Integrators who put small robot arms on take-out and handling work change grippers several times a shift. By hand, each change costs minutes and the taught position. They need a pneumatic robot tool changer. This product is the half that stays on the robot's wrist. The tool half will be drawn afterwards to suit it.

It must pick up, hold and release a tool without help, and pass air and signals to it. A tool must go on one way only and must not fall when the air fails. The unit is bolted on and taken off as a closed assembly, from the tool side. Cables get knocked, so the electrical connection must be replaceable with the changer still on the robot.

We make automation components. We have lathes, machining centres, grinding, presses, sheet-metal work and an assembly room. Suppliers cast, forge, mould, sinter, heat-treat, plate, wind springs and make circuit boards.

| Need | Target or limit |
|---|---|
| Volume | 1,500 a year |
| Works cost | under 120 euros |
| Tool | 10 kg, centred 100 mm out; faces stay shut at 2 g from 0.5 MPa |
| Emergency stop | 10 g straight off the face, tool not lost |
| Twist at the joint | 12 N m |
| Teaching error | draws the tool in over a 1 mm gap |
| Supply | dry filtered air, 0.4 to 0.7 MPa, 4 mm tube |
| Air to the tool | six lines, M5 ports, 0.7 MPa, closed when no tool is on |
| Signals | nine, 24 V, 2 A each; robot cable ends in a DE-9 socket |
| Knock on the plug | 100 N |
| Wrist | ISO 9409-1-40-4-M6: four M6 on 40 mm, 25 H7 recess, 6 mm dowel |
| Height from wrist face | 45 mm at most |
| Reach from the axis | 65 mm at most |
| Mass | 300 g at most |

---

**How much pull fits inside four bolts**

The holding case comes first. 10 kg at 2 g is 196 N, and 100 mm out that makes 19.6 N m. A 56 mm body with a 0.5 mm chamfer tips about a rim 27.5 mm from the axis, so the faces need 713 N of pull to stay shut.

The wrist bolts decide the cylinder. They stand on 40 mm in 6.6 mm holes, so their inner edges are 16.7 mm from the axis. A 30 mm bore leaves 1.7 mm of wall there. At 0.5 MPa it gives 707 mm² × 0.5 = 353 N, half of what I need. A piston that pulls the tool directly would need at least a 43 mm bore, which runs through the bolts. So the piston must drive a wedge.

I choose balls pushed outward through a fixed sleeve into a 45° race in the tool plate. Hooks could multiply the force too, but their pivots need room beside the piston rod, and the bolt-head recesses leave only 29 mm between them. A 27 mm sleeve with six 8 mm balls fits.

The cam that pushes the balls ends in a 9° cone. With greased friction of 0.12 (6.8°), the gain is tan(45 − 6.8) / tan(9 + 6.8) = 2.78. Air and spring together push with 378 N, so the pull is 1,051 N, good for 28.9 N m. An 11° cone would gain 2.45 and hold 25.5 N m; seal drag and 0.7 MPa in the six tool lines would leave 17.9 of that, 1.7 short of what I need. It would take up 0.35 mm of tolerance and wear in the race, the 9° cone only 0.27 mm. A 20° cone would gain only 1.56 and hold 16 N m. Near 7° the cone would stick and might not release.

The 30 mm bore cannot open toward the tool, because the bolt heads need that face. I bore it from behind and close it with a cover that the wrist bolts clamp. The cover also carries the 25 mm centring boss.

The balls stand 2.1 mm out of the sleeve when locked, and the M6 heads must still pass them. With a ball in line with a bolt they would overlap by 0.6 mm. Turned 15° away, they clear by 0.3 mm. A flat on the sleeve's shank, in a D-shaped hole of the body, keeps that angle.

**Drawing in, and holding without air**

The cam has three arms with a crown of 4 mm radius, and between them three 35° ramps. The crown meets its balls 3.3 mm of travel before the ramps meet theirs, so the whole thrust first goes into the three balls that draw the tool in. I estimate 200 N of lift over a 1.5 mm gap at 0.5 MPa, against 98 N of tool. Below the crown lies a parallel land, then the cone that wedges all six.

The ramps must stay under their balls. A 3 mm pin in the cover, 2.5 mm off the axis, runs through the piston and keeps it, and the cam screwed to it, from turning; a hole in the cam clears the pin on the way back.

A spring strong enough to lock alone would need hundreds of newtons, and the hollow 16 mm rod has room for a coil of 12.6 mm. So air makes both strokes of 8.8 mm, and the spring only holds: 25 N locked, 41 N unlocked. A hanging 10 kg tool pushes the cam back with at most 98 × tan 9° = 16 N, friction ignored. If a blow does drive the cone back, three balls come to rest on the parallel lands, where they cannot push the cam further.

Unlocking at 0.4 MPa gives 506 mm² × 0.4 = 202 N. Against it, at the locked end, stand 25 N of spring and, by estimate, 25 N of seal drag, which leaves 152 N to draw the cone from under the balls. Locked at 0.7 MPa, the cone presses on them with (495 + 25) / tan(9 + 6.8) = 1,838 N. The 152 N frees it up to a friction of tan(9 + 4.7) = 0.24, which dried grease could exceed.

The lock air enters a 30.8 mm mouth behind the bore, and the unlock air enters the room around the sleeve's nut. The piston's O-ring therefore never crosses a hole.

**Air and signals past the joint**

Two hardened taper pins locate the tool, at 20 and 24 mm from the axis on opposite sides. Turned half round, a tool misses them by 4 mm. A twist of 12 N m puts 12,000 / 44 = 273 N on each.

Each of the six tool lines has an M5 side port and a valve in the coupling face: a 4 mm stainless ball, sprung against an O-ring that a pressed-in brass seat clamps. A nose on the tool plate opens it. Bought check cartridges would save work, but six of them must fit between bolts, pins and supply ports at 22 mm radius.

For the signals I make a separate module beside the body. Nine gold-plated pads sit 4 mm under the coupling face. Their tails are soldered to a small board that also joins the solder cups of a bought DE-9 plug. Nine loose wires would need more room and more handwork.

The module's tongue, 21 by 4.5 mm, slides into a slot in the body under two M3 dog-point set screws, which turn from the coupling face. It comes off with the changer on the robot. The two supply elbows point to the module's side, so tubes and cable leave together.

**What 1,500 a year pays for**

It pays for two small moulds, for the pad block and the module bracket, both in PBT-GF30. It does not pay for a die for the body, which would need the same boring and drilling afterwards. So the cost limit sends every metal piece that we cut ourselves to bar stock, and seals, balls, screws, plug, elbows and check valve are bought.

The body is 7075 aluminium, turned, drilled and milled, then nickel plated. In steel its roughly 100 g would become 280 g and break the mass limit. Balls and the tool's bushes would dent or wear aluminium, so sleeve, cam and taper pins are 16MnCr5, case-hardened and ground. Piston and nut are stainless 303, and the cover is hard-anodised 6061.

**Order of assembly**

Pins and valves go into the body first. The six balls are staked into the sleeve on the bench. The sleeve enters from the front, and its nut is tightened from behind. Piston and cam, joined by an M3 screw, follow from the rear with the O-rings fitted. The cover brings pin and spring and takes four M3 screws. Then come the elbows, and last the signal module, tested on its own.

**Check against the brief**

- Faces shut at 2 g, 0.5 MPa: not shown yet, to be tested. Of the 28.9 N m, seal drag takes about 1.9. Air at 0.7 MPa in all six tool lines pushes the faces apart, centred 7 mm off the axis, and takes up to 6 × 41 mm² × 0.7 × 34.5 mm = 5.9 N m. That leaves 21.1 against 19.6. Friction of 0.13 instead of 0.12 would use up this margin, so it has to be measured; above 0.12, cam and balls need a slicker coating or grease. With 0.4 MPa on the lock it is missed, where the brief does not ask for it: 283 N × 2.78 × 27.5 mm = 21.6 N m, less 5.9, leaves 15.7.
- 10 g stop: met. With 172 N from full tool lines, (981 + 172) × tan 9° = 183 N on the cam, against 283 N of air at 0.4 MPa. The faces may part for a moment.
- Air failure: met at rest with the tool hanging straight down and no air left in its lines, 25 N against 16 N. Air at 0.7 MPa in all six lines would add 6 × 41 mm² × 0.7 = 172 N to the tool's 98 N, and up to 27 N on the cam. Held out sideways, the tool loads the balls with 98 × 100 / 27.5 = 356 N, which is up to 56 N on the cam, friction ignored. In both cases friction or the lands must hold it; to be tested. A piloted check valve for 4 mm tube therefore comes in the box, with a tee for the unlock tube. Fitted in the lock tube, close to the changer, and opened only by the unlock air, it keeps the air on the piston, 283 N at 0.4 MPa; how long before it leaks away is to be tested, and the valve adds cost. We buy one that 0.4 MPa opens against 0.7 MPa. The leaflet says to support the tool before the tube between valve and changer is pulled.
- Twist: met, about 64 MPa in the pin's shank. Even doubled at the sharp shoulder, that is far below the 600 MPa or so at which the steel's core yields.
- 1 mm gap: to be tested, above all at 0.4 MPa.
- Supply range: unlocking at 0.4 MPa is to be tested, because the drag and the cone's friction are estimated. Tests with aged grease must set how often the cam is greased.
- One way only: met, by the pins' 4 mm offset.
- Six lines, closed without a tool: provided; leakage to be tested. As drawn, the elbow for the lock air stands in front of one port, and must be swivelled clear before a fitting goes in there.
- Nine signals at 24 V, 2 A: provided; heating to be tested.
- 100 N on the plug: not shown. It gives about 53 MPa in the tongue at the set screws, where plain PBT-GF30 breaks near 130 MPa. The plastic under the dog points may dent first: an upward knock puts some 400 N on each 2 mm tip, about 130 MPa. The tongue needs a steel plate there, which isn't in the model yet; to be tested.
- Wrist: met, with four 6.6 mm holes on 40 mm, a 25 h7 boss and a 6 H7 dowel hole. Bolting from the tool side, module replaced in place: met, as all these screws turn from the coupling face.
- Height: met, 40 mm of 45. Reach: met, 58 mm of 65, at the jack posts.
- Mass: about 260 g by estimate, without check valve and the two sensors; to be weighed.
- Cost: not costed; the sum against 120 euros is due before release. Bar stock, only two moulds and bought standard parts serve it.

If the cam stalls on a tool that is held off the face, the balls mark its crown. That stays open: if repeated stalls spoil the drawing in, the crown needs a larger radius. I accept some other weak spots. The guide pin's short lever lets the cam turn about 2° each way. Air to the tool passes through a gap of only 2 mm² round each valve ball. The staked balls are replaced with their sleeve. The control valve must be piped to lock when it loses power.

Nothing reports the locked state, so a robot could lift a tool that isn't held, and drop it. Two sensors, one for the piston and one for a tool on the face, must together show the robot that a tool is locked on, as the piston also runs forward without one; their places, and wires beside the nine signals, have to be worked out.

Until then this need is missed. The model below has no sensors, and that holds up its release.

design.py (build123d, millimetres) builds the pieces and their assembly, and ends with product, the parts list, where each made piece names the folder of its shop programs. Its other words: bodies: what moves as one, the first standing still; joins: how the copies of a body hold; joints: a tree, each at 0 in the pose drawn; after: joints that move first; holds_by: the pair that keeps a setting, or hand, or load; stops: copies that meet at the end of a range; followers: pushed along until they touch; springs: their two ends; order: each copy with the way it comes from, and how far; show: about six seconds of the product at work; stands: false if it is held, hung or bolted down; mounted: what a wall, door or bench holds; set: formed after fitting; pushed: stays until it is moved on; part_of: the larger machine; yearly: how many are made in a year; spec: the ratings, loads, sizes and flows of such a product; drives: what moves each axis; tools: tool points with their payload. Part 1 of 2:

FILE: design.py
"""Robot-side plate of a 10 kg pneumatic ball-lock tool changer, coupling face up, locked."""
from math import acos, cos, radians, sin, sqrt, tan

from build123d import *


# ---------------------------------------------------------------- body (depths count from the coupling face)
BODY_D, BODY_H, COVER_T = 56, 25.5, 2.5
CENTRING_D, CENTRING_H, CENTRING_PLAY = 25, 3, 0.02  # h7 boss for the 25 H7 recess of the robot's flange
WRIST = CENTRING_H
FACE = WRIST + COVER_T + BODY_H
RIM_CHAMFER, EDGE = 0.5, 0.3

# Wrist face to ISO 9409-1-40-4-M6
BOLT_PCD, BOLT_D, BOLT_HEAD_D, BOLT_HEAD_DEPTH = 40, 6.6, 11, 8.5
BOLT_ANGLES = (0, 90, 180, 270)
DOWEL_ANGLE, DOWEL_D, DOWEL_DEPTH, DOWEL_CLEAR_D = 135, 6, 5, 6.2  # H7

BORE_D, CYLINDER_TOP, BORE_LEAD = 30, 9.4, 0.5  # air cylinder
MOUTH_D, MOUTH_L, MOUTH_LEAD = 30.8, 3.2, 0.7  # the lock air enters this wider end, so the piston's ring crosses no hole
PILOT_D, PILOT_DEPTH = 23, 4  # seat of the sleeve
SLEEVE_THREAD, SLEEVE_PITCH, THREAD_LEAD = 22, 1, 0.7  # a ring thread: its three turns bear over 25 kN
# The sleeve's shank has a flat, and passes a D-shaped hole in a web: this keeps the balls clear of the bolt heads
WEB_T, KEY_ANGLE, KEY_FLAT, KEY_PLAY, KEY_HOLE_D = 2, 135, 10.4, 0.05, 22.2
NUT_SEAT = PILOT_DEPTH + WEB_T
NUT_D, NUT_H, NUT_ROOM_D, NUT_SLOT_W, NUT_SLOT_DEPTH = 25.4, 3.4, 27, 3, 1

# Air ports, M5 x 0.8 for push-in fittings
PORT_ANGLES, PORT_LEVEL = (27, 63, 207, 243, 297, 333), 18.5
LOCK_ANGLE, LOCK_LEVEL = 225, 21.5
UNLOCK_ANGLE, UNLOCK_LEVEL = 45, 9.5
PORT_SPOT_D, ELBOW_SPOT_D, SPOT_DEPTH = 8.4, 7.6, 0.4
PORT_FACE = BODY_D / 2 - SPOT_DEPTH
PORT_THREAD, PORT_PITCH, PORT_THREAD_DEPTH, PORT_DRILL_DEPTH = 5, 0.8, 4.3, 6.9
PORT_EDGE = 0.3
FEED_D, FEED_DEPTH, FEED_OFFSET = 1.5, 14.5, 1.2  # from the elbows into the cylinder, each set off toward its own end
FEEDS = ((LOCK_ANGLE, LOCK_LEVEL, -FEED_OFFSET), (UNLOCK_ANGLE, UNLOCK_LEVEL, FEED_OFFSET))

# Self-closing valves. Each ring is clamped on a flat floor, within the wall of its pocket; under pressure the ball stops on the seat's throat.
# To renew a ring, a collet puller grips behind the throat and draws the seat.
VALVE_R, RECESS_D, RECESS_DEPTH, RECESS_EDGE = 22, 7.2, 1.3, 0.15
SEAT_H, SEAT_MOUTH_D, SEAT_THROAT_D = 2.1, 5, 3.8
SEAT_POCKET_D, SEAT_POCKET_H, SEAT_PILOT_D, SEAT_PILOT_L = 6.5, 1.3, 7.15, 0.5
SEAT_FLOOR = RECESS_DEPTH + SEAT_H
VALVE_BORE_D, VALVE_BORE_EDGE, VALVE_BORE_DEPTH, RISER_D = 4.3, 0.1, 11.7, 2.5
VALVE_BALL_D, VALVE_LIFT, VALVE_SQUEEZE = 4, 1.3, 0.03

# Taper pins: at unlike radii, so that a tool fits one way only
PINS = ((20, 135), (24, 315))
PIN_D, PIN_H, PIN_COLLAR, PIN_TAPER, PIN_NOSE_R = 5.5, 7, 1.5, 15, 1
PIN_HOLE_D, PIN_HOLE_DEPTH, PIN_SHANK_L = 4, 7.5, 6

MOUNT_R, MOUNT_SPREAD, MOUNT_D, MOUNT_DEPTH = 25.6, 18, 3.3, 3  # two M3 for the set screws that hold the signal module
NOTCH_ANGLE, NOTCH_R, NOTCH_W, NOTCH_DEPTH, NOTCH_EDGE = 283.5, 25.9, 3, 5, 0.2

M3_CORE, M3_CLOSE, M3_CLEAR, TAP_RUNOUT = 2.5, 3.2, 3.4, 1.8
PIN_PRESS, SEAT_PRESS, SLIP = 0.02, 0.04, 0.04  # on the shaft's diameter, before plating; the pressed ones go into reamed holes
ROOT_R = 0.5  # inside corners of hardened pieces

# ---------------------------------------------------------------- rear cover
SPIGOT_H, SPIGOT_LAND, SPIGOT_PLAY = 2.4, 0.7, 0.03
STOP_D, STOP_H = 20, 3  # the pad that the piston comes back to
COVER_SCREW_R, COVER_SCREW_ANGLES, COVER_SCREW_L = 18, (22.5, 112.5, 202.5, 292.5), 8
COVER_SINK_D, COVER_SCREW_SUNK, COVER_THREAD_DEPTH = 7.1, 0.19, 6.8
SPRING_POCKET_D, SPRING_BOSS_D, SPRING_WELL_D, SPRING_SEAT_DEPTH = 13, 9.8, 16.4, 7.3
STOP_AT = WRIST + COVER_T + STOP_H

# A pin stands in the cover, inside the spring and off the axis, and keeps piston and cam from turning
GUIDE_D, GUIDE_L, GUIDE_R, GUIDE_PRESSED = 3, 28, 2.5, 6
GUIDE_SEAT_D = GUIDE_D - PIN_PRESS  # the pin is bought, so its hole is reamed under size
GUIDE_HOLE_D, GUIDE_CLEAR_D, GUIDE_CLEAR_DEPTH = 3.2, 3.6, 9.3

CORD, GLAND_DEPTH, RUNNING_GLAND_DEPTH, GLAND_W = 1.5, 1.2, 1.3, 1.9
THIN_CORD, THIN_GLAND_DEPTH, THIN_GLAND_W = 1, 0.75, 1.4

# ---------------------------------------------------------------- ball lock
SLEEVE_D, SLEEVE_H, SLEEVE_RIM_R, SLEEVE_BORE, SLEEVE_MOUTH, SLEEVE_FOOT = 27, 12, 2, 16, 0.5, 0.2
SHANK_L, PILOT_L, ROD_GLAND_AT = 9.6, 2, 1.4
BALL_D, BALL_LEVEL, BALL_HOLE_D = 8, 5.5, 8.2
BALL_ANGLES = (15, 75, 135, 195, 255, 315)
# Each hole is sunk from outside and ends in a round seat, on which its ball lies flush
BALL_SEAT_R = 9.6
# A crescent punch stakes a lip on the lower edge of each hole. A loaded ball bears on the plain roof, clear of that lip
STAKE_ARC, STAKE_H, STAKE_SLOPE, STAKE_TIP = 100, 0.4, 30, 13.3
PUNCH_R, PUNCH_W, PUNCH_DEPTH = 4.7, 0.7, 0.2

CAM_H, CAM_SUNK, CAM_TOP_D = 7.5, 1, 13.6
# From the top down: a crown that draws the tool in, the retaining land, and the clamping cone
CAM_CROWN_R, CAM_LAND_D, CAM_LAND_END, CAM_WEDGE, CAM_FOOT_D = 4, 14.7, 4.1, 9, 15.7
CAM_LEAD = acos(1 - (CAM_LAND_D - CAM_TOP_D) / 2 / CAM_CROWN_R)
CAM_CROWN_END = CAM_CROWN_R * sin(CAM_LEAD)
CAM_CONE_END = CAM_LAND_END + (CAM_FOOT_D - CAM_LAND_D) / 2 / tan(radians(CAM_WEDGE))
RAMP_ANGLES, RAMP_W, RAMP_START, RAMP_SLOPE, RAMP_CORNER = BALL_ANGLES[1::2], 7.7, 4.4, 35, 1
CAM_SPIGOT_D, CAM_SPIGOT_L, CAM_SEAL_D = 11, 4, 13.6
CAM_SCREW_R, CAM_SCREW_L, CAM_THREAD_DEPTH = 2, 8, 6.6  # off the axis, so it also clocks the cam on the rod
GUIDE_ANGLE = BALL_ANGLES[0]
CAM_SCREW_ANGLE = GUIDE_ANGLE + 180

PISTON_T, PISTON_HUB, PISTON_HUB_D, PISTON_PLAY, ROD_PLAY, ROD_WEB = 3.7, 0.4, 19.2, 0.1, 0.05, 2.5
PISTON_D, ROD_D = BORE_D - PISTON_PLAY, SLEEVE_BORE - ROD_PLAY
PISTON_AT = FACE - SHANK_L
CAM_AT = FACE + SLEEVE_H - CAM_SUNK - CAM_H
ROD_L = CAM_AT - PISTON_AT
ROD_POCKET_TOP = ROD_L - CAM_SPIGOT_L - ROD_WEB
STROKE = PISTON_AT - PISTON_T - PISTON_HUB - STOP_AT

# Where the balls stand: 2.1 out of the sleeve on the cone when locked; flush, on the inner edges of their seats, when unlocked
BALL_UNDER_TOP = SLEEVE_H - CAM_SUNK - BALL_LEVEL
BALL_R = CAM_LAND_D / 2 + (BALL_UNDER_TOP - CAM_LAND_END) * tan(radians(CAM_WEDGE)) + BALL_D / 2 / cos(radians(CAM_WEDGE))
BALL_TRAVEL = BALL_R - (SLEEVE_D - BALL_D) / 2
BALL_FLOAT = STAKE_TIP - sqrt((BALL_D / 2) ** 2 - (BALL_HOLE_D / 2 - STAKE_H) ** 2) - BALL_R

# Springs
# The lock spring gives 25 N locked and 41 N unlocked: 490 to 790 MPa, under the wire's fatigue limit, and 4 mm clear of solid
LOCK_SPRING_D, LOCK_SPRING_WIRE, LOCK_SPRING_COILS, LOCK_SPRING_FREE = 12.6, 1.2, 8, 41
LOCK_SPRING_AT = STOP_AT - SPRING_SEAT_DEPTH
LOCK_SPRING_L = PISTON_AT + ROD_POCKET_TOP - LOCK_SPRING_AT
VALVE_SPRING_D, VALVE_SPRING_WIRE, VALVE_SPRING_COILS, VALVE_SPRING_FREE = 3.8, 0.35, 6, 9.5
VALVE_RING_ID = 3.5
VALVE_RING_AT = FACE - SEAT_FLOOR + SEAT_POCKET_H / 2
VALVE_BALL_AT = VALVE_RING_AT - sqrt(((VALVE_BALL_D + CORD) / 2 - VALVE_SQUEEZE) ** 2 - ((VALVE_RING_ID + CORD) / 2) ** 2)
VALVE_SPRING_AT = FACE - VALVE_BORE_DEPTH
VALVE_SPRING_L = VALVE_BALL_AT - sqrt((VALVE_BALL_D / 2) ** 2 - (VALVE_SPRING_D / 2 - VALVE_SPRING_WIRE) ** 2) - VALVE_SPRING_AT

# ---------------------------------------------------------------- signal module (x outward from its inner face, z from its seam)
MODULE_ANGLE, MODULE_R, MODULE_DROP = 135, 29.1, 4
MODULE_L, MODULE_W, MODULE_CORNER, DRAFT = 20.6, 30.5, 2.3, 0.5
BLOCK_H, BRACKET_H, SADDLE_TOP, SADDLE_REACH = 4.5, 9.8, 1.7, 5.2
SEAM = FACE - MODULE_DROP - BLOCK_H
GATE_X, GATE_DIMPLE_D, GATE_DIMPLE_DEPTH, GATE_D = 14.3, 2.8, 0.4, 1.1
SCREW_XS, SCREW_Y, SCREW_NOTCH_W, SCREW_NOTCH_TOP = (3.5, 12.5), 12.5, 5.5, 5
SCREW_D, SCREW_L, SCREW_MOUTH_D, SCREW_MOUTH_DEPTH = 2, 10, 2.3, 0.4
SCREW_PILOT_D, SCREW_CLEAR_D, SCREW_NOTCH_Y, SCREW_SEAT, SCREW_SEAT_Y = 1.7, 2.4, 10.1, 5.8, 14.6
WALL, SKIN, POCKET_R, PAD_FIELD_X, PAD_FIELD_T = 1.6, 2, 0.3, 11, 3.2
ROOM_W, WELL_W, OPENING_W, OPENING_X, FLOOR_T = 21.2, 17.8, 19.8, 16.2, 0.9
PEG_X, PEG_Y, PEG_D, PEG_H, PEG_PLAY = 8, 12.8, 2.4, 1.8, 0.2
CORE_D, CORES = 2.4, ((-1.7, 6), (17.9, 3.8))
# The module plugs in as a unit: its tongue lies in a slot of the body, under the dog points of the two set screws
TONGUE_X, TONGUE_W, TONGUE_T, TONGUE_CORNER, TONGUE_LEAD, TONGUE_PLAY = -9.5, 21, 4.5, 1, 0.6, 0.15
SLOT_H, SLOT_FLOOR = TONGUE_T + TONGUE_PLAY, MODULE_R + TONGUE_X - EDGE
SLOT_LEVEL = FACE - SEAM + SADDLE_TOP + TONGUE_T - SLOT_H / 2
MOUNT_ANGLES = (MODULE_ANGLE - MOUNT_SPREAD, MODULE_ANGLE + MOUNT_SPREAD)
MOUNTS = [(MOUNT_R * cos(radians(MOUNT_SPREAD)) - MODULE_R, side * MOUNT_R * sin(radians(MOUNT_SPREAD))) for side in (-1, 1)]
MOUNT_SCREW_L, DOG_D, DOG_L, DOG_HOLE_D, DOG_HOLE_DEPTH = 6, 2, 1.7, 2.1, 1.5

PAD_D, PAD_PITCH, PAD_ROWS = 2.3, 3.5, ((8.5, 5), (3.5, 4))
PAD_HEAD_H, PAD_STEM_D, PAD_TAIL_D, PAD_TAIL_L = 0.8, 1.6, 1, 2.5
PAD_GRIP_D, PAD_GRIP_L, PAD_PRESS, PAD_PLAY = 1.8, 2.4, 0.02, 0.05  # knurled where it is pressed in
PADS = [(x, (k - (count - 1) / 2) * PAD_PITCH) for x, count in PAD_ROWS for k in range(count)]

# DE-9 plug to IEC 60807-3 (x from the back of its flange)
PLUG_Z, POST_PITCH = -3.3, 25
FLANGE_W, FLANGE_H, FLANGE_T = 30.8, 12.5, 0.7
SHELL_W, SHELL_H, SHELL_L, SHELL_T = 17.8, 9.2, 5.9, 0.45
BACK_W, BACK_H, BACK_L = 19.3, 10.7, 4.1
CONTACT_PITCH, CONTACT_ROWS, CUP_D, CUP_L = 2.77, 2.84, 1.2, 3.2
CONTACTS = [((k - (count - 1) / 2) * CONTACT_PITCH, z) for z, count in ((CONTACT_ROWS / 2, 5), (-CONTACT_ROWS / 2, 4)) for k in range(count)]
DIMPLE_PITCH = 3.7
POST_AF, POST_L = 4.75, 6
POST_THREAD, POST_THREAD_PITCH, POST_CORE = 2.845, 0.635, 2.25  # 4-40 UNC
POST_STUD_L, POST_THREAD_DEPTH, POST_DRILL_DEPTH = 6.35, 6.65, 7.7

BOARD_X0, BOARD_X1, BOARD_W, BOARD_T, BOARD_CORNER, BOARD_HOLE_D, BOARD_PLAY = 2, 16.1, 20, 1.6, 1, 1.3, 0.3
BOARD_Z = PLUG_Z - BOARD_T / 2
PAD_STEM_L = BLOCK_H - BOARD_Z - BOARD_T

# ---------------------------------------------------------------- push-in elbow, M5 for 4 mm tube (z out of the port, x along the tube)
ELBOW_SEAL_D, ELBOW_SEAL_T, ELBOW_STUD_L, ELBOW_AF, ELBOW_HEX_TOP, ELBOW_AXIS = 7.4, 0.8, 3, 7, 7.7, 10.6
ELBOW_NIPPLE_D, ELBOW_NIPPLE_L, ELBOW_WAY_D, TUBE_D = 4.4, 1.5, 2.4, 4
ELBOW_SWIVEL = 4
ELBOW_BARRELS = ((7, 4.1), (8.7, 7.8), (9.5, 14.1))
RELEASE_D, RELEASE_T, RELEASE_GAP, RELEASE_STEM_D, RELEASE_STEM_L, RELEASE_BARB = 9.2, 1.4, 0.6, 6, 4, 0.4

UP = (Align.CENTER, Align.CENTER, Align.MIN)
DOWN = (Align.CENTER, Align.CENTER, Align.MAX)


def polar(r, angle, z=0):
    return (r * cos(radians(angle)), r * sin(radians(angle)), z)


def radial(angle, r, z, across=0):
    """A place on the side of a round piece: z points outward, x along the rim."""
    return Rot(0, 0, angle) * Location(Plane((r, across, z), x_dir=(0, 1, 0), z_dir=(1, 0, 0)))


def bevelled_hole(d, edge, depth):
    CounterSinkHole(d / 2, d / 2 + edge, depth, 90)


def pointed_hole(d, depth):
    Hole(d / 2, depth)
    with Locations((0, 0, -depth)):
        Cone(0, d / 2, d / 2 / tan(radians(70)), align=DOWN, mode=Mode.SUBTRACT)


def corners(outline, *points):
    """The vertices of a sketch at these points."""
    return [outline.vertices().sort_by_distance((*p, 0))[0] for p in points]


# ================================================================ body and cover
def make_body():
    """Origin: middle of the coupling face."""
    r = BODY_D / 2
    with BuildPart() as body:
        with BuildSketch(Plane.XZ) as section:
            Polygon((PILOT_D / 2 + BORE_LEAD, 0), (PILOT_D / 2, -BORE_LEAD), (PILOT_D / 2, -PILOT_DEPTH), (0, -PILOT_DEPTH), (0, -NUT_SEAT),
                    (NUT_ROOM_D / 2, -NUT_SEAT), (NUT_ROOM_D / 2, -CYLINDER_TOP), (BORE_D / 2, -CYLINDER_TOP),
                    (BORE_D / 2, MOUTH_L + MOUTH_LEAD - BODY_H), (MOUTH_D / 2, MOUTH_L - BODY_H),
                    (MOUTH_D / 2, BORE_LEAD - BODY_H), (MOUTH_D / 2 + EDGE, -BODY_H), (r, -BODY_H), (r, 0), align=None)
            chamfer(corners(section.sketch_local, (r, 0)), RIM_CHAMFER)
            chamfer(corners(section.sketch_local, (r, -BODY_H)), EDGE)
        revolve(axis=Axis.Z)
        with BuildSketch(Plane((0, 0, -PILOT_DEPTH), x_dir=polar(1, KEY_ANGLE), z_dir=(0, 0, 1))):
            Circle(KEY_HOLE_D / 2)
            with Locations((KEY_FLAT + KEY_PLAY, 0)):
                Rectangle(KEY_HOLE_D, KEY_HOLE_D, align=(Align.MIN, Align.CENTER), mode=Mode.SUBTRACT)
        extrude(amount=-WEB_T, mode=Mode.SUBTRACT)

        # Coupling face
        with Locations(*[polar(BOLT_PCD / 2, a) for a in BOLT_ANGLES]):
            bevelled_hole(BOLT_HEAD_D, RECESS_EDGE, BOLT_HEAD_DEPTH)
            with Locations((0, 0, -BOLT_HEAD_DEPTH)):
                bevelled_hole(BOLT_D, EDGE, BODY_H)
        with Locations(*[polar(VALVE_R, a) for a in PORT_ANGLES]):
            bevelled_hole(RECESS_D, RECESS_EDGE, SEAT_FLOOR)
            Hole(RISER_D / 2, PORT_LEVEL)
            with Locations((0, 0, -SEAT_FLOOR)):
                bevelled_hole(VALVE_BORE_D, VALVE_BORE_EDGE, VALVE_BORE_DEPTH - SEAT_FLOOR)
        with Locations(*[polar(*pin) for pin in PINS]):
            bevelled_hole(PIN_HOLE_D, EDGE, PIN_HOLE_DEPTH)
        with Locations(*[polar(MOUNT_R, a) for a in MOUNT_ANGLES]):
            bevelled_hole(MOUNT_D, EDGE, MOUNT_DEPTH)
            Hole(3 / 2, SLOT_LEVEL)

        # Teaching notch in the rim
        notch = Plane(polar(NOTCH_R + NOTCH_W, NOTCH_ANGLE), x_dir=polar(1, NOTCH_ANGLE), z_dir=(0, 0, 1))
        with BuildSketch(notch):
            SlotCenterToCenter(2 * NOTCH_W, NOTCH_W)
        extrude(amount=-NOTCH_DEPTH, mode=Mode.SUBTRACT)
        with BuildSketch(notch):
            SlotCenterToCenter(2 * NOTCH_W, NOTCH_W + 2 * NOTCH_EDGE)
        extrude(amount=-2 * NOTCH_EDGE, taper=45, mode=Mode.SUBTRACT)

        # Side: six through ports, lock and unlock
        feeds = [radial(a, PORT_FACE, -level) for a, level, _ in FEEDS]
        ports = [radial(a, PORT_FACE, -PORT_LEVEL) for a in PORT_ANGLES]
        with Locations(*ports):
            Cylinder(PORT_SPOT_D / 2, 2 * SPOT_DEPTH, align=UP, mode=Mode.SUBTRACT)
        with Locations(*feeds, *ports):
            bevelled_hole(PORT_THREAD, PORT_EDGE, PORT_THREAD_DEPTH)
            Cylinder((PORT_THREAD - PORT_PITCH) / 2, PORT_DRILL_DEPTH, align=DOWN, mode=Mode.SUBTRACT)
        with Locations(*feeds):
            Cylinder(ELBOW_SPOT_D / 2, 2 * SPOT_DEPTH, align=UP, mode=Mode.SUBTRACT)
        with Locations(*[radial(a, PORT_FACE, offset - level) for a, level, offset in FEEDS]):
            Cylinder(FEED_D / 2, FEED_DEPTH, align=DOWN, mode=Mode.SUBTRACT)

        # Slot for the tongue of the signal module
        with BuildSketch(Plane(radial(MODULE_ANGLE, SLOT_FLOOR, -SLOT_LEVEL))):
            SlotCenterToCenter(TONGUE_W, SLOT_H)
        extrude(amount=r - SLOT_FLOOR + 1, mode=Mode.SUBTRACT)

        # Rear face: cover screws and the flange's dowel
        with Locations(*[Pos(polar(COVER_SCREW_R, a, -BODY_H)) * Rot(180, 0, 0) for a in COVER_SCREW_ANGLES]):
            bevelled_hole(3, RECESS_EDGE, COVER_THREAD_DEPTH)
            Hole(M3_CORE / 2, COVER_THREAD_DEPTH + TAP_RUNOUT)
        with Locations(Pos(polar(BOLT_PCD / 2, DOWEL_ANGLE, -BODY_H)) * Rot(180, 0, 0)):
            bevelled_hole(DOWEL_D, EDGE, DOWEL_DEPTH)
    return body.part


def make_cover():
    """Origin: middle of the face that bears on the wrist flange."""
    r, boss, spigot, stop = BODY_D / 2, (CENTRING_D - CENTRING_PLAY) / 2, (MOUTH_D - SPIGOT_PLAY) / 2, STOP_D / 2
    step, top = COVER_T + SPIGOT_H, COVER_T + STOP_H
    root, gland = MOUTH_D / 2 - THIN_GLAND_DEPTH, step - SPIGOT_LAND
    with BuildPart() as cover:
        with BuildSketch(Plane.XZ) as section:
            Polygon((0, -CENTRING_H), (boss, -CENTRING_H), (boss, 0), (r, 0), (r, COVER_T),
                    (spigot, COVER_T), (spigot, gland - THIN_GLAND_W), (root, gland - THIN_GLAND_W), (root, gland), (spigot, gland),
                    (spigot, step), (stop, step), (stop, top), (0, top), align=None)
            chamfer(corners(section.sketch_local, (r, 0), (r, COVER_T), (spigot, step)), EDGE)
            chamfer(corners(section.sketch_local, (boss, -CENTRING_H)), BORE_LEAD)
        revolve(axis=Axis.Z)
        with BuildSketch(Plane.XY.offset(top)):
            Circle(SPRING_WELL_D / 2)
            Circle(SPRING_BOSS_D / 2, mode=Mode.SUBTRACT)
        extrude(amount=-SPRING_SEAT_DEPTH, mode=Mode.SUBTRACT)
        with Locations(polar(GUIDE_R, GUIDE_ANGLE, top)):
            bevelled_hole(GUIDE_SEAT_D, RECESS_EDGE, GUIDE_PRESSED + 1)
        with Locations(*[polar(BOLT_PCD / 2, a) for a in BOLT_ANGLES]):
            Hole(BOLT_D / 2)
        with Locations(polar(BOLT_PCD / 2, DOWEL_ANGLE)):
            Hole(DOWEL_CLEAR_D / 2)
        with Locations(*[Pos(polar(COVER_SCREW_R, a)) * Rot(180, 0, 0) for a in COVER_SCREW_ANGLES]):
            CounterSinkHole(M3_CLEAR / 2, COVER_SINK_D / 2, COVER_T, 90)
    return cover.part


# ================================================================ ball lock
def sleeve_blank():
    """The sleeve before its balls are staked in."""
    r, bore, pilot, thread = SLEEVE_D / 2, SLEEVE_BORE / 2, (PILOT_D - SLIP) / 2, SLEEVE_THREAD / 2
    root, gland = PILOT_D / 2 - GLAND_DEPTH, ROD_GLAND_AT - SHANK_L
    with BuildPart() as ball_hole:
        with Locations((0, 0, BALL_SEAT_R - BALL_D / 2)):
            Cylinder(BALL_HOLE_D / 2, r, align=UP)
        fillet(ball_hole.edges().sort_by(Axis.Z)[0], BALL_D / 2)
    with BuildPart() as sleeve:
        with BuildSketch(Plane.XZ) as section:
            Polygon((bore, -SHANK_L), (thread, -SHANK_L), (thread, -PILOT_L - GLAND_W - THREAD_LEAD), (root, -PILOT_L - GLAND_W),
                    (root, -PILOT_L), (pilot, -PILOT_L), (pilot, 0), (r, 0), (r, SLEEVE_H), (bore, SLEEVE_H),
                    (bore, gland + GLAND_W), (bore + RUNNING_GLAND_DEPTH, gland + GLAND_W), (bore + RUNNING_GLAND_DEPTH, gland),
                    (bore, gland), align=None)
            fillet(corners(section.sketch_local, (r, SLEEVE_H)), SLEEVE_RIM_R)
            fillet(corners(section.sketch_local, (pilot, 0)), ROOT_R)
            chamfer(corners(section.sketch_local, (bore, SLEEVE_H), (bore, -SHANK_L)), SLEEVE_MOUTH)
            chamfer(corners(section.sketch_local, (r, 0), (pilot, -PILOT_L)), SLEEVE_FOOT)
            chamfer(corners(section.sketch_local, (thread, -SHANK_L)), THREAD_LEAD)
        revolve(axis=Axis.Z)
        with Locations(radial(KEY_ANGLE, KEY_FLAT, -PILOT_L - GLAND_W)):
            Box(SLEEVE_THREAD, SHANK_L, 1, align=(Align.CENTER, Align.MAX, Align.MIN), mode=Mode.SUBTRACT)
        with Locations(*[radial(a, 0, BALL_LEVEL) for a in BALL_ANGLES]):
            add(ball_hole.part, mode=Mode.SUBTRACT)
    return sleeve.part


def make_sleeve():
    """Origin: middle of the shoulder that bears on the coupling face."""
    r, wall, tip = SLEEVE_D / 2, BALL_HOLE_D / 2 + 0.1, BALL_HOLE_D / 2 - STAKE_H
    mouths = [radial(a, 0, BALL_LEVEL) * Rot(0, 0, -90 - STAKE_ARC / 2) for a in BALL_ANGLES]
    with BuildPart() as lip:
        with BuildSketch(Plane.XZ):
            Polygon((wall, STAKE_TIP - (wall - tip) / tan(radians(STAKE_SLOPE))), (wall, r + 1), (tip, r + 1), (tip, STAKE_TIP), align=None)
        revolve(axis=Axis.Z, revolution_arc=STAKE_ARC)
    with BuildPart() as punch:
        with BuildSketch(Plane.XZ):
            with Locations((PUNCH_R, r)):
                Rectangle(PUNCH_W, BALL_D / 2)
        revolve(axis=Axis.Z, revolution_arc=STAKE_ARC)
    with BuildPart() as lips:
        with Locations(*mouths):
            add(lip.part)
        Cylinder(r, SLEEVE_H, align=UP, mode=Mode.INTERSECT)
    with BuildPart() as marks:
        with Locations(*mouths):
            add(punch.part)
        Cylinder(r - PUNCH_DEPTH, SLEEVE_H, align=UP, mode=Mode.SUBTRACT)
    with BuildPart() as sleeve:
        add(sleeve_blank())
        add(lips.part)
        add(marks.part, mode=Mode.SUBTRACT)
    return sleeve.part


def make_sleeve_nut():
    """Origin: middle of the face that bears on the web.."""
    with BuildPart() as nut:
        Cylinder(NUT_D / 2, NUT_H, align=DOWN)
        chamfer(nut.edges().filter_by(GeomType.CIRCLE), EDGE)
        Hole(SLEEVE_THREAD / 2)
        with BuildSketch(Plane.XY.offset(-NUT_H)):  # for a castle socket
            Rectangle(2 * NUT_D, NUT_SLOT_W)
            Rectangle(NUT_SLOT_W, 2 * NUT_D)
        extrude(amount=NUT_SLOT_DEPTH, mode=Mode.SUBTRACT)
    return nut.part


def make_cam():
    """Origin: middle of the face that bears on the rod."""
    top, land, foot, spigot = CAM_TOP_D / 2, CAM_LAND_D / 2, CAM_FOOT_D / 2, (CAM_SPIGOT_D - SLIP) / 2
    with BuildPart() as cam:
        with BuildSketch(Plane.XZ) as section:
            with BuildLine():
                Polyline((top, CAM_H), (0, CAM_H), (0, -CAM_SPIGOT_L), (spigot, -CAM_SPIGOT_L), (spigot, 0), (foot, 0),
                         (foot, CAM_H - CAM_CONE_END), (land, CAM_H - CAM_LAND_END), (land, CAM_H - CAM_CROWN_END))
                RadiusArc((top, CAM_H), (land, CAM_H - CAM_CROWN_END), CAM_CROWN_R)
            make_face()
            fillet(corners(section.sketch_local, (spigot, 0)), ROOT_R)
            chamfer(corners(section.sketch_local, (spigot, -CAM_SPIGOT_L)), EDGE)
        revolve(axis=Axis.Z)
        for angle in RAMP_ANGLES:
            down_the_ramp = polar(sin(radians(RAMP_SLOPE)), angle, -cos(radians(RAMP_SLOPE)))
            with BuildSketch(Plane(polar(RAMP_START, angle, CAM_H), x_dir=polar(1, angle + 90), z_dir=down_the_ramp)):
                RectangleRounded(RAMP_W, RAMP_W, RAMP_CORNER, align=(Align.CENTER, Align.MIN))
            extrude(amount=CAM_H, both=True, mode=Mode.SUBTRACT)
        with Locations(Pos(polar(CAM_SCREW_R, CAM_SCREW_ANGLE, -CAM_SPIGOT_L)) * Rot(180, 0, 0)):  # M3
            bevelled_hole(3, RECESS_EDGE, CAM_THREAD_DEPTH)
            pointed_hole(M3_CORE, CAM_THREAD_DEPTH + TAP_RUNOUT)
        with Locations(Pos(polar(GUIDE_R, GUIDE_ANGLE, -CAM_SPIGOT_L)) * Rot(180, 0, 0)):
            bevelled_hole(GUIDE_CLEAR_D, RECESS_EDGE, CAM_SPIGOT_L)
            pointed_hole(GUIDE_CLEAR_D, GUIDE_CLEAR_DEPTH)
    return cam.part


def make_piston():
    """Origin: middle of the face that stops on the sleeve.."""
    r, rod, root, land = PISTON_D / 2, ROD_D / 2, BORE_D / 2 - RUNNING_GLAND_DEPTH, (PISTON_T - GLAND_W) / 2
    back, hub, hollow = -PISTON_T - PISTON_HUB, PISTON_HUB_D / 2, SPRING_POCKET_D / 2
    seat, seal, seal_floor, seat_floor = CAM_SPIGOT_D / 2, CAM_SEAL_D / 2, ROD_L - THIN_GLAND_DEPTH, ROD_L - CAM_SPIGOT_L - EDGE
    with BuildPart() as piston:
        with BuildSketch(Plane.XZ) as section:
            Polygon((0, ROD_POCKET_TOP), (hollow, ROD_POCKET_TOP), (hollow, back), (hub, back), (hub + PISTON_HUB, -PISTON_T),
                    (r, -PISTON_T), (r, land - PISTON_T), (root, land - PISTON_T), (root, -land), (r, -land), (r, 0),
                    (rod, 0), (rod, ROD_L), (seal, ROD_L), (seal, seal_floor), (seat, seal_floor), (seat, seat_floor), (0, seat_floor), align=None)
            chamfer(corners(section.sketch_local, (hollow, back), (r, -PISTON_T), (r, 0), (rod, ROD_L)), EDGE)
            chamfer(corners(section.sketch_local, (seat, seal_floor)), RECESS_EDGE)
        revolve(axis=Axis.Z)
        with Locations(polar(CAM_SCREW_R, CAM_SCREW_ANGLE)):
            Hole(M3_CLOSE / 2)
        with Locations(Pos(polar(GUIDE_R, GUIDE_ANGLE, ROD_POCKET_TOP)) * Rot(180, 0, 0)):
            bevelled_hole(GUIDE_HOLE_D, EDGE, ROD_WEB)
    return piston.part


def make_taper_pin():
    """Origin: middle of the shoulder."""
    r, shank = PIN_D / 2, (PIN_HOLE_D + PIN_PRESS) / 2
    nose = r - (PIN_H - PIN_COLLAR) * tan(radians(PIN_TAPER))
    with BuildPart() as pin:
        with BuildSketch(Plane.XZ) as section:
            Polygon((0, -PIN_SHANK_L), (shank, -PIN_SHANK_L), (shank, 0), (r, 0), (r, PIN_COLLAR), (nose, PIN_H), (0, PIN_H), align=None)
            fillet(corners(section.sketch_local, (nose, PIN_H)), PIN_NOSE_R)
            chamfer(corners(section.sketch_local, (shank, -PIN_SHANK_L)), EDGE)
        revolve(axis=Axis.Z)
    return pin.part


def make_valve_seat():
    """Origin: middle of its top face."""
    r, mouth, throat, gland = (RECESS_D + SEAT_PRESS) / 2, SEAT_MOUTH_D / 2, SEAT_THROAT_D / 2, SEAT_POCKET_D / 2
    pilot, pilot_end = SEAT_PILOT_D / 2, SEAT_PILOT_L - SEAT_H
    with BuildPart() as seat:
        with BuildSketch(Plane.XZ):
            Polygon((mouth, 0), (throat, throat - mouth), (throat, SEAT_POCKET_H - SEAT_H), (gland, SEAT_POCKET_H - SEAT_H),
                    (gland, -SEAT_H), (pilot, -SEAT_H), (pilot, pilot_end), (r, pilot_end + EDGE), (r, 0), align=None)
        revolve(axis=Axis.Z)
    return seat.part


def coil_spring(d, wire, length):
    with BuildPart() as spring:
        Cylinder(d / 2, length, align=UP)
        Hole(d / 2 - wire)
    return spring.part


def make_lock_spring():
    return coil_spring(LOCK_SPRING_D, LOCK_SPRING_WIRE, LOCK_SPRING_L)


def make_valve_spring():
    return coil_spring(VALVE_SPRING_D, VALVE_SPRING_WIRE, VALVE_SPRING_L)


# ================================================================ signal module
def module_outline():
    with BuildSketch() as outline:
        Rectangle(MODULE_L, MODULE_W, align=(Align.MIN, Align.CENTER))
        fillet(outline.vertices().group_by(Axis.X)[0], MODULE_CORNER)
    return outline.sketch


def pocket(x0, x1, width, depth, y=0, z=0):
    """The room of a moulded pocket from x0 to x1, with draft and a rounded floor; it rises from z if depth is positive."""
    with BuildPart() as room:
        with BuildSketch(Plane.XY.offset(z)):
            with Locations(((x0 + x1) / 2, y)):
                RectangleRounded(x1 - x0, width, 2 * POCKET_R)
        extrude(amount=depth, taper=DRAFT)
        fillet(room.edges().group_by(Axis.Z)[-1 if depth > 0 else 0], POCKET_R)
    return room.part


SCREWS = [(x, side * SCREW_Y) for x in SCREW_XS for side in (-1, 1)]
PEGS = [(PEG_X, side * PEG_Y) for side in (-1, 1)]


def pad_block_outside():
    """The pad block as the mould's cavity forms it."""
    with BuildPart() as block:
        extrude(module_outline(), BLOCK_H, taper=DRAFT)
        with Locations(*[(x, y, BLOCK_H) for x, y in PADS]):
            Hole((PAD_D + PAD_PLAY) / 2, PAD_HEAD_H)
        with Locations(*[(x, y, BLOCK_H) for x, y in SCREWS]):
            Hole(SCREW_MOUTH_D / 2, SCREW_MOUTH_DEPTH)
        with Locations((GATE_X, 0, BLOCK_H)):  # the gate stands in a dimple
            Cone(GATE_DIMPLE_D / 2 - GATE_DIMPLE_DEPTH, GATE_DIMPLE_D / 2, GATE_DIMPLE_DEPTH, align=DOWN, mode=Mode.SUBTRACT)
            Cone(GATE_D / 2 + EDGE, GATE_D / 2, GATE_DIMPLE_DEPTH, align=DOWN)
    return block.part


def make_pad_block():
    with BuildPart() as block:
        add(pad_block_outside())
        add(pocket(WALL, MODULE_L + 1, OPENING_W, BLOCK_H - PAD_FIELD_T), mode=Mode.SUBTRACT)
        add(pocket(PAD_FIELD_X, MODULE_L + 2, OPENING_W + 0.4, BLOCK_H - SKIN), mode=Mode.SUBTRACT)
        for _, y in PEGS:
            add(pocket(SCREW_XS[1] + 2.5, MODULE_L - WALL, CORE_D, BLOCK_H - SKIN, y), mode=Mode.SUBTRACT)
        with Locations(*PEGS):
            Hole((PEG_D + PEG_PLAY) / 2, BLOCK_H - SKIN)
        with Locations(*PADS):
            Hole((PAD_GRIP_D - PAD_PRESS) / 2)
        with Locations(*SCREWS):
            Hole(SCREW_PILOT_D / 2)
    return block.part


def bracket_outside():
    """The bracket below its parting line: saddle, tongue, feet and the notches for the screw heads."""
    with BuildPart() as outside:
        with BuildSketch(Plane.XY.offset(-SADDLE_TOP)):
            with Locations((MODULE_L, 0)):
                Rectangle(MODULE_L + SADDLE_REACH, MODULE_W, align=(Align.MAX, Align.CENTER))
        extrude(amount=SADDLE_TOP - BRACKET_H, taper=DRAFT)
        with Locations((-MODULE_R, 0, -SADDLE_TOP)):
            Cone(BODY_D / 2 + BRACKET_H * tan(radians(DRAFT)), BODY_D / 2, BRACKET_H, align=DOWN, mode=Mode.SUBTRACT)
        with BuildPart(mode=Mode.PRIVATE) as tongue:
            with BuildSketch(Plane.XY.offset(-SADDLE_TOP)) as plan:
                Rectangle(-TONGUE_X, TONGUE_W, align=(Align.MAX, Align.CENTER))
                fillet(plan.vertices().group_by(Axis.X)[0], TONGUE_CORNER)
            extrude(amount=-TONGUE_T, taper=DRAFT)
            chamfer(tongue.edges().group_by(Axis.Z)[0], TONGUE_LEAD)
        add(tongue.part)
        for x, y in SCREWS:
            for inner, top in ((SCREW_NOTCH_Y, SCREW_SEAT), (SCREW_SEAT_Y, SCREW_NOTCH_TOP)):  # each head bears on a raised seat
                middle = (inner + 4) * y / SCREW_Y
                add(pocket(x - SCREW_NOTCH_W / 2, x + SCREW_NOTCH_W / 2, 8, BRACKET_H - top, middle, -BRACKET_H), mode=Mode.SUBTRACT)
        for x, depth in CORES:  # the wings and the outer feet are cored from below
            with Locations(*[(x, y, -BRACKET_H) for _, y in PEGS]):
                Cone(CORE_D / 2, CORE_D / 2 - 0.1, depth, align=UP, mode=Mode.SUBTRACT)
    return outside.part


def bracket_moulding():
    with BuildPart() as bracket:
        add(bracket_outside())
        extrude(Pos(0, 0, -SADDLE_TOP) * module_outline(), SADDLE_TOP, taper=DRAFT)
        add(pocket(WALL, OPENING_X + 1, ROOM_W, BOARD_Z - BOARD_PLAY), mode=Mode.SUBTRACT)  # the board hangs clear on the pads
        add(pocket(WALL - 0.1, OPENING_X + 2, WELL_W, FLOOR_T - BRACKET_H), mode=Mode.SUBTRACT)
        add(pocket(OPENING_X, MODULE_L + 1, OPENING_W, FLOOR_T - BRACKET_H), mode=Mode.SUBTRACT)
        with Locations(*PEGS):
            Cylinder(PEG_D / 2, PEG_H, align=UP)
        chamfer(bracket.edges().group_by(Axis.Z)[-1], EDGE)
        with Locations(*SCREWS):
            Hole(SCREW_CLEAR_D / 2)
        with Locations(*[(x, y, -SADDLE_TOP) for x, y in MOUNTS]):
            bevelled_hole(DOG_HOLE_D, RECESS_EDGE, DOG_HOLE_DEPTH)
    return bracket.part


def make_bracket():
    with BuildPart() as bracket:
        add(bracket_moulding())
        with Locations(*[radial(0, MODULE_L, PLUG_Z, y) for y in (-POST_PITCH / 2, POST_PITCH / 2)]):
            Cylinder(POST_THREAD / 2, POST_THREAD_DEPTH, align=DOWN, mode=Mode.SUBTRACT)
            Cylinder(POST_CORE / 2, POST_DRILL_DEPTH, align=DOWN, mode=Mode.SUBTRACT)
    return bracket.part


def make_contact_pad():
    """Origin: middle of the contact face."""
    head, grip, stem, tail, length = PAD_D / 2, PAD_GRIP_D / 2, PAD_STEM_D / 2, PAD_TAIL_D / 2, PAD_STEM_L + PAD_TAIL_L
    with BuildPart() as pad:
        with BuildSketch(Plane.XZ) as section:
            Polygon((0, 0), (0, -length), (tail, -length), (tail, -PAD_STEM_L), (stem, -PAD_STEM_L), (stem, -PAD_HEAD_H - PAD_GRIP_L - EDGE),
                    (grip, -PAD_HEAD_H - PAD_GRIP_L), (grip, -PAD_HEAD_H), (head, -PAD_HEAD_H), (head, 0), align=None)
            chamfer(corners(section.sketch_local, (tail, -length)), RECESS_EDGE)
        revolve(axis=Axis.Z)
    return pad.part


def make_signal_board():
    with BuildPart() as board:
        with BuildSketch():
            with Locations(((BOARD_X0 + BOARD_X1) / 2, 0)):
                RectangleRounded(BOARD_X1 - BOARD_X0, BOARD_W, BOARD_CORNER)
            with Locations(*PADS):
                Circle(BOARD_HOLE_D / 2, mode=Mode.SUBTRACT)
        extrude(amount=BOARD_T)
    return board.part


# ================================================================ bought parts
def d_outline(width, height, r):
    """The D of a D-sub, wide side up: flanks at 10 degrees."""
    with BuildSketch() as outline:
        Trapezoid(width + 2 * r * (1 / tan(radians(40)) - 1), height, 80, rotation=180)
        fillet(outline.vertices(), r)
    return outline.sketch


def make_plug_shell():
    front = Plane.YZ.offset(FLANGE_T)
    with BuildPart() as shell:
        with BuildSketch(Plane.YZ):
            RectangleRounded(FLANGE_W, FLANGE_H, 1)
            with GridLocations(POST_PITCH, 0, 2, 1):
                Circle(3.1 / 2, mode=Mode.SUBTRACT)
        extrude(amount=FLANGE_T)
        extrude(front * d_outline(SHELL_W, SHELL_H, 2.9), SHELL_L)
        fillet(shell.edges().group_by(Axis.X)[-1], EDGE)
        extrude(Plane.YZ * d_outline(BACK_W, BACK_H, 3), -BACK_L)
        extrude(front * d_outline(SHELL_W - 2 * SHELL_T, SHELL_H - 2 * SHELL_T, 2.45), 2 * SHELL_L, both=True, mode=Mode.SUBTRACT)
        for side in (1, -1):  # earthing dimples
            with BuildSketch(Plane((FLANGE_T + 3.1, 0, side * SHELL_H / 2), x_dir=(1, 0, 0), z_dir=(0, 0, side))):
                with GridLocations(0, DIMPLE_PITCH, 1, 3):
                    RectangleRounded(3, 1.8, 0.5)
            extrude(amount=-0.25, taper=45, mode=Mode.SUBTRACT)
    return shell.part


def make_plug_insert():
    with BuildPart() as insert:
        with BuildSketch(Plane.YZ.offset(FLANGE_T)):
            add(d_outline(SHELL_W - 2 * SHELL_T, SHELL_H - 2 * SHELL_T, 2.45))
            with Locations(*CONTACTS):
                Circle(CUP_D / 2, mode=Mode.SUBTRACT)
        extrude(amount=-FLANGE_T - BACK_L)
    return insert.part


def make_plug_pin():
    """Origin: at the back of the flange; the solder cup points to -z."""
    with BuildPart() as pin:
        with Locations((0, 0, FLANGE_T)):
            Cylinder(1 / 2, SHELL_L - 0.6, align=UP)
            fillet(pin.edges().sort_by(Axis.Z)[-1], 0.4)
            Cylinder(CUP_D / 2, FLANGE_T + BACK_L + CUP_L, align=DOWN)
    return pin.part


def make_jack_post():
    with BuildPart() as post:
        with BuildSketch():
            RegularPolygon(POST_AF / 2, 6, major_radius=False)
        extrude(amount=POST_L)
        with Locations((0, 0, POST_L)):  # the corners are turned off
            Cone(POST_AF / 2 + POST_L, POST_AF / 2 - 0.1, POST_L, align=DOWN, mode=Mode.INTERSECT)
        Cylinder(POST_THREAD / 2, POST_STUD_L, align=DOWN)
        with Locations((0, 0, POST_L)):
            bevelled_hole(POST_THREAD, 0.2, 4.5)
    return post.part


def make_block_screw():
    with BuildPart() as screw:
        Cylinder(3.5 / 2, 1.6, align=UP)
        fillet(screw.edges().sort_by(Axis.Z)[-1], 0.8)
        Cylinder(SCREW_D / 2, SCREW_L, align=DOWN)
        fillet(screw.edges().sort_by(Axis.Z)[0], EDGE)
        with BuildSketch(Plane.XY.offset(1.6)):
            Rectangle(2.1, 0.5)
            Rectangle(0.5, 2.1)
        extrude(amount=-1, mode=Mode.SUBTRACT)
    return screw.part


def make_elbow_seal():
    with BuildPart() as seal:
        Cylinder(ELBOW_SEAL_D / 2, ELBOW_SEAL_T, align=UP)
        fillet(seal.edges().filter_by(GeomType.CIRCLE), 0.25)
        Hole(PORT_THREAD / 2)
    return seal.part


def make_elbow_stud():
    flat, corner, low, high = ELBOW_AF / 2 - 0.1, ELBOW_AF / 2 + 0.7, ELBOW_SEAL_T + 0.7, ELBOW_HEX_TOP - 0.9
    with BuildPart() as stud:
        with BuildSketch(Plane.XZ):
            Polygon((0, -ELBOW_STUD_L), (PORT_THREAD / 2 - 0.4, -ELBOW_STUD_L), (PORT_THREAD / 2, 0.4 - ELBOW_STUD_L), (PORT_THREAD / 2, ELBOW_SEAL_T),
                    (flat, ELBOW_SEAL_T), (flat, low), (corner, low + 0.5), (corner, high - 0.5), (flat, high), (flat, ELBOW_HEX_TOP),
                    (ELBOW_NIPPLE_D / 2, ELBOW_HEX_TOP), (ELBOW_NIPPLE_D / 2, ELBOW_HEX_TOP + ELBOW_NIPPLE_L), (0, ELBOW_HEX_TOP + ELBOW_NIPPLE_L), align=None)
        revolve(axis=Axis.Z)
        with BuildSketch():
            RegularPolygon(ELBOW_AF / 2, 6, major_radius=False)
        extrude(amount=ELBOW_AXIS, both=True, mode=Mode.INTERSECT)
        Hole(ELBOW_WAY_D / 2)
    return stud.part


def make_elbow_body():
    (neck, neck_end), (mid, mid_end), (barrel, end) = ELBOW_BARRELS
    along_tube = Plane((0, 0, ELBOW_AXIS), x_dir=(0, 1, 0), z_dir=(1, 0, 0))
    with BuildPart() as body:
        with BuildSketch(Plane.XY.offset(ELBOW_AXIS)) as section:
            Polygon((-neck / 2, 0), (end, 0), (end, barrel / 2), (mid_end, barrel / 2), (mid_end, mid / 2), (neck_end, mid / 2),
                    (neck_end, neck / 2), (-neck / 2, neck / 2), align=None)
            fillet(corners(section.sketch_local, (-neck / 2, neck / 2)), neck / 2 - 0.5)
            fillet(corners(section.sketch_local, (end, barrel / 2), (mid_end, barrel / 2), (neck_end, mid / 2)), EDGE)
        revolve(axis=Axis((0, 0, ELBOW_AXIS), (1, 0, 0)))
        with BuildSketch(Plane.XZ) as swivel:
            Polygon((0, ELBOW_HEX_TOP), (neck / 2 + EDGE, ELBOW_HEX_TOP), (neck / 2 + EDGE, ELBOW_HEX_TOP + 1.2),
                    (neck / 2 - 0.1, ELBOW_HEX_TOP + 1.2), (neck / 2 - 0.1, ELBOW_AXIS), (0, ELBOW_AXIS), align=None)
            fillet(swivel.vertices().group_by(Axis.X)[-1], EDGE)
        revolve(axis=Axis.Z)
        with Locations((0, 0, ELBOW_HEX_TOP)):
            Hole(ELBOW_NIPPLE_D / 2, ELBOW_NIPPLE_L)
            Hole(ELBOW_WAY_D / 2, ELBOW_AXIS - ELBOW_HEX_TOP + 1.3)
        with Locations(along_tube.offset(end)):
            CounterBoreHole(TUBE_D / 2, RELEASE_STEM_D / 2, RELEASE_STEM_L, end - 3)
            Hole(ELBOW_WAY_D / 2 - 0.1, end)
        with Locations(along_tube.offset(end - RELEASE_STEM_L)):
            Cylinder(RELEASE_STEM_D / 2 + RELEASE_BARB, 2 * RELEASE_GAP + RELEASE_BARB, align=UP, mode=Mode.SUBTRACT)
        with Locations(*[Plane(((neck_end + mid_end) / 2, side * mid / 2, ELBOW_AXIS), z_dir=(0, side, 0)) for side in (1, -1)]):
            Hole(0.8, 0.2)  # ejector marks
    return body.part


def make_elbow_release():
    """Origin: at the mouth of the elbow."""
    with BuildPart() as ring:
        with Locations((0, 0, RELEASE_GAP)):
            Cylinder(RELEASE_D / 2, RELEASE_T, align=UP)
            fillet(ring.edges().sort_by(Axis.Z)[-1], 0.5)
            Cylinder(RELEASE_STEM_D / 2, RELEASE_STEM_L, align=DOWN)
        with Locations((0, 0, RELEASE_GAP - RELEASE_STEM_L)):
            Cylinder(RELEASE_STEM_D / 2 + RELEASE_BARB, RELEASE_GAP + RELEASE_BARB, align=UP)
        with Locations((0, 0, RELEASE_GAP + RELEASE_T)):
            bevelled_hole(TUBE_D + 0.1, EDGE, RELEASE_T + RELEASE_STEM_L)
    return ring.part


def make_screw(d, length, head, key):
    """A socket screw; head: its outline from the shank up, key: the hexagon's size and depth."""
    top = head[-1][1]
    with BuildPart() as screw:
        with BuildSketch(Plane.XZ):
            Polygon((0, -length), (0.39 * d, -length), (d / 2, 0.11 * d - length), *head, (0, top), align=None)
        revolve(axis=Axis.Z)
        with BuildSketch(Plane.XY.offset(top)):
            RegularPolygon(key[0] / 2, 6, major_radius=False)
        extrude(amount=-key[1], mode=Mode.SUBTRACT)
    return screw.part

def make_set_screw():
    """Origin: middle of the dog point's tip."""
    with BuildPart() as screw:
        with BuildSketch(Plane.XZ):
            Polygon((0, 0), (DOG_D / 2, 0), (DOG_D / 2, DOG_L), (3 / 2, DOG_L + 0.3), (3 / 2, MOUNT_SCREW_L - EDGE), (3 / 2 - EDGE, MOUNT_SCREW_L),
                    (0, MOUNT_SCREW_L), align=None)
        revolve(axis=Axis.Z)
        with BuildSketch(Plane.XY.offset(MOUNT_SCREW_L)):
            RegularPolygon(1.5 / 2, 6, major_radius=False)
        extrude(amount=-2, mode=Mode.SUBTRACT)
    return screw.part


def make_guide_pin():
    with BuildPart() as pin:
        Cylinder(GUIDE_D / 2, GUIDE_L, align=UP)
        chamfer(pin.edges().filter_by(GeomType.CIRCLE), EDGE)
    return pin.part


def make_o_ring(bore, cord):
    with BuildPart() as ring:
        Torus((bore + cord) / 2, cord / 2)
    return ring.part


def make_ball(d):
    with BuildPart() as ball:
        Sphere(d / 2)
    return ball.part


MODULE = Rot(0, 0, MODULE_ANGLE) * Pos(MODULE_R, 0, SEAM)
PLUG = MODULE * Pos(MODULE_L, 0, PLUG_Z)
ELBOWS = [radial(LOCK_ANGLE, PORT_FACE, FACE - LOCK_LEVEL) * Rot(0, 0, 180 - ELBOW_SWIVEL),
          radial(UNLOCK_ANGLE, PORT_FACE, FACE - UNLOCK_LEVEL) * Rot(0, 0, ELBOW_SWIVEL)]
TUBE_MOUTH = Pos(ELBOW_BARRELS[-1][1], 0, ELBOW_AXIS) * Rot(0, 90, 0)
FLIP = Rot(180, 0, 0)

if __name__ == "__main__":
    cover_screw = make_screw(3, COVER_SCREW_L, [(1.5, -1.86), (3.36, 0)], (2, 1.3))
    cam_screw = make_screw(3, CAM_SCREW_L, [(1.5, 0), (2.75, 0), (2.75, 2.7), (2.5, 3)], (2.5, 1.65))
    mount_screw, valve_ring = make_set_screw(), make_o_ring(VALVE_RING_ID, CORD)
    lock_ball, valve_ball = make_ball(BALL_D), make_ball(VALVE_BALL_D)
    taper_pin, valve_seat, valve_spring = make_taper_pin(), make_valve_seat(), make_valve_spring()
    contact_pad, plug_pin, jack_post, block_screw = make_contact_pad(), make_plug_pin(), make_jack_post(), make_block_screw()
    elbow_seal, elbow_stud, elbow_body, elbow_release = make_elbow_seal(), make_elbow_stud(), make_elbow_body(), make_elbow_release()

    assembly = Compound(children=[
        Pos(0, 0, FACE) * make_body(),  # Body-1
        Pos(0, 0, WRIST) * make_cover(),  # Rear cover-1
        Pos(0, 0, WRIST + COVER_T + SPIGOT_H - SPIGOT_LAND - THIN_GLAND_W / 2) * make_o_ring(29, THIN_CORD),  # Cover seal-1
        *[Pos(polar(COVER_SCREW_R, a, WRIST + COVER_SCREW_SUNK)) * FLIP * cover_screw for a in COVER_SCREW_ANGLES],  # Cover screw
        Pos(polar(GUIDE_R, GUIDE_ANGLE, STOP_AT - GUIDE_PRESSED)) * make_guide_pin(),  # Guide pin-1
        Pos(0, 0, FACE) * make_sleeve(),  # Ball sleeve-1
        Pos(0, 0, FACE - NUT_SEAT) * make_sleeve_nut(),  # Sleeve nut-1
        Pos(0, 0, FACE - PILOT_L - GLAND_W / 2) * make_o_ring(20, CORD),  # Sleeve seal-1
        Pos(0, 0, PISTON_AT + ROD_GLAND_AT + GLAND_W / 2) * make_o_ring(16, CORD),  # Rod seal-1
        *[Pos(polar(BALL_R, a, FACE + BALL_LEVEL)) * lock_ball for a in BALL_ANGLES],  # Locking ball
        Pos(0, 0, PISTON_AT) * make_piston(),  # Piston-1
        Pos(0, 0, PISTON_AT - PISTON_T / 2) * make_o_ring(27, CORD),  # Piston seal-1
        Pos(0, 0, CAM_AT) * make_cam(),  # Cam-1
        Pos(0, 0, CAM_AT - THIN_GLAND_DEPTH / 2) * make_o_ring(CAM_SPIGOT_D, THIN_CORD),  # Cam seal-1
        Pos(polar(CAM_SCREW_R, CAM_SCREW_ANGLE, PISTON_AT + ROD_POCKET_TOP)) * FLIP * cam_screw,  # Cam screw-1
        Pos(0, 0, LOCK_SPRING_AT) * make_lock_spring(),  # Lock spring-1
        *[Pos(polar(*pin, FACE)) * taper_pin for pin in PINS],  # Taper pin
        *[Pos(polar(VALVE_R, a, FACE - RECESS_DEPTH)) * valve_seat for a in PORT_ANGLES],  # Valve seat
        *[Pos(polar(VALVE_R, a, VALVE_RING_AT)) * valve_ring for a in PORT_ANGLES],  # Valve seal
        *[Pos(polar(VALVE_R, a, VALVE_BALL_AT)) * valve_ball for a in PORT_ANGLES],  # Valve ball
        *[Pos(polar(VALVE_R, a, VALVE_SPRING_AT)) * valve_spring for a in PORT_ANGLES],  # Valve spring
        *[place * elbow_seal for place in ELBOWS],  # Elbow seal
        *[place * elbow_stud for place in ELBOWS],  # Elbow stud
        *[place * elbow_body for place in ELBOWS],  # Elbow body
        *[place * TUBE_MOUTH * elbow_release for place in ELBOWS],  # Elbow release ring
        MODULE * make_bracket(),  # Module bracket-1
        *[MODULE * Pos(x, y, -SADDLE_TOP - DOG_HOLE_DEPTH) * mount_screw for x, y in MOUNTS],  # Module screw
        MODULE * make_pad_block(),  # Pad block-1
        *[MODULE * Pos(x, y, -SCREW_SEAT) * FLIP * block_screw for x, y in SCREWS],  # Block screw
        *[MODULE * Pos(x, y, BLOCK_H) * contact_pad for x, y in PADS],  # Contact pad
        MODULE * Pos(0, 0, BOARD_Z) * make_signal_board(),  # Signal board-1
        PLUG * make_plug_shell(),  # Plug shell-1
        PLUG * make_plug_insert(),  # Plug insert-1
        *[PLUG * radial(0, 0, z, y) * plug_pin for y, z in CONTACTS],  # Plug pin
        *[PLUG * radial(0, FLANGE_T, 0, y) * jack_post for y in (-POST_PITCH / 2, POST_PITCH / 2)],  # Jack post
    ])


def copies(name, count):
    return [f"{name}-{k + 1}" for k in range(count)]


def thread(male, d, pitch, start, end):
    return {"male": male, "d": d, "pitch": pitch, "from": list(start), "to": list(end)}


def spot(place, x=0, y=0, z=0):
    return list((place * Pos(x, y, z)).position)


ELBOW = "push-in swivel elbow M5 for 4 mm tube, 1 MPa"
DSUB = "D-sub DE-9 plug with solder cups, 5 A 250 V"
SIX = range(1, 7)
ABOVE, BELOW, OUTWARD = [0, 0, 1], [0, 0, -1], list(polar(1, MODULE_ANGLE))

# Supply: air at 0.4 to 0.7 MPa from a 5/2 valve on the robot, piped to lock when it has no power.
#   A piloted check valve, packed with the changer, goes in the lock tube and keeps the air behind the piston if the supply fails.
#   Low elbow -> behind the piston: 353 N at 0.5 MPa, with 25 N of spring. High elbow -> rod side: 203 N at 0.4 MPa, against 41 N of spring.
# Lock: each tool carries a plate, sold apart, with a 45 degree race of 27.6 mm bore. Greased, the crown draws 10 kg in over a gap of 1.5 mm.
#   The cone takes up 0.27 mm of the race's tolerance and wear, and pulls the plate in with 0.86 kN at 0.4 MPa and 1.05 kN at 0.5 MPa;
#   less seal drag and 0.7 MPa in all six tool lines, the faces stay shut to 15.7 and 21.1 N m: the rating, 10 kg, centred 100 mm out, at 2 g, needs 0.5 MPa.
#   Air makes both strokes. With it off, spring and seal drag keep the cam forward, where a hanging tool pushes it back with only 4 N;
#   if it is knocked back, the balls on its three lands, which cannot drive it, still hold the tool.
#   Unlocked, the cam may stand 0.6 mm high and still free the tool; if it stands low, the balls stay on their seats.
# Signals: nine ways of 24 V DC, 2 A, fused in the robot's controller, from plug pin n over the board to pad n. No loose wire, sensor or driver.
product = {
    "name": "Pneumatic robot tool changer, 10 kg, robot side",
    "yearly": 1500,
    "part_of": "robot arm",
    "pieces": {
        "Body": {"folder": "body", "material": "aluminium 7075-T6", "finish": "nickel"},
        "Rear cover": {"folder": "rear_cover", "material": "aluminium 6061-T6", "finish": "#5c5a50 anodised aluminium"},
        "Ball sleeve": {"folder": "ball_sleeve", "material": "case-hardening steel 16MnCr5", "finish": "nickel", "set": True,
                        "threads": [thread(True, SLEEVE_THREAD, SLEEVE_PITCH, (0, 0, -PILOT_L - GLAND_W), (0, 0, -SHANK_L))]},
        "Sleeve nut": {"folder": "sleeve_nut", "material": "stainless steel 303", "finish": "stainless steel",
                       "threads": [thread(False, SLEEVE_THREAD, SLEEVE_PITCH, (0, 0, 0), (0, 0, -NUT_H))]},
        "Piston": {"folder": "piston", "material": "stainless steel 303", "finish": "stainless steel"},
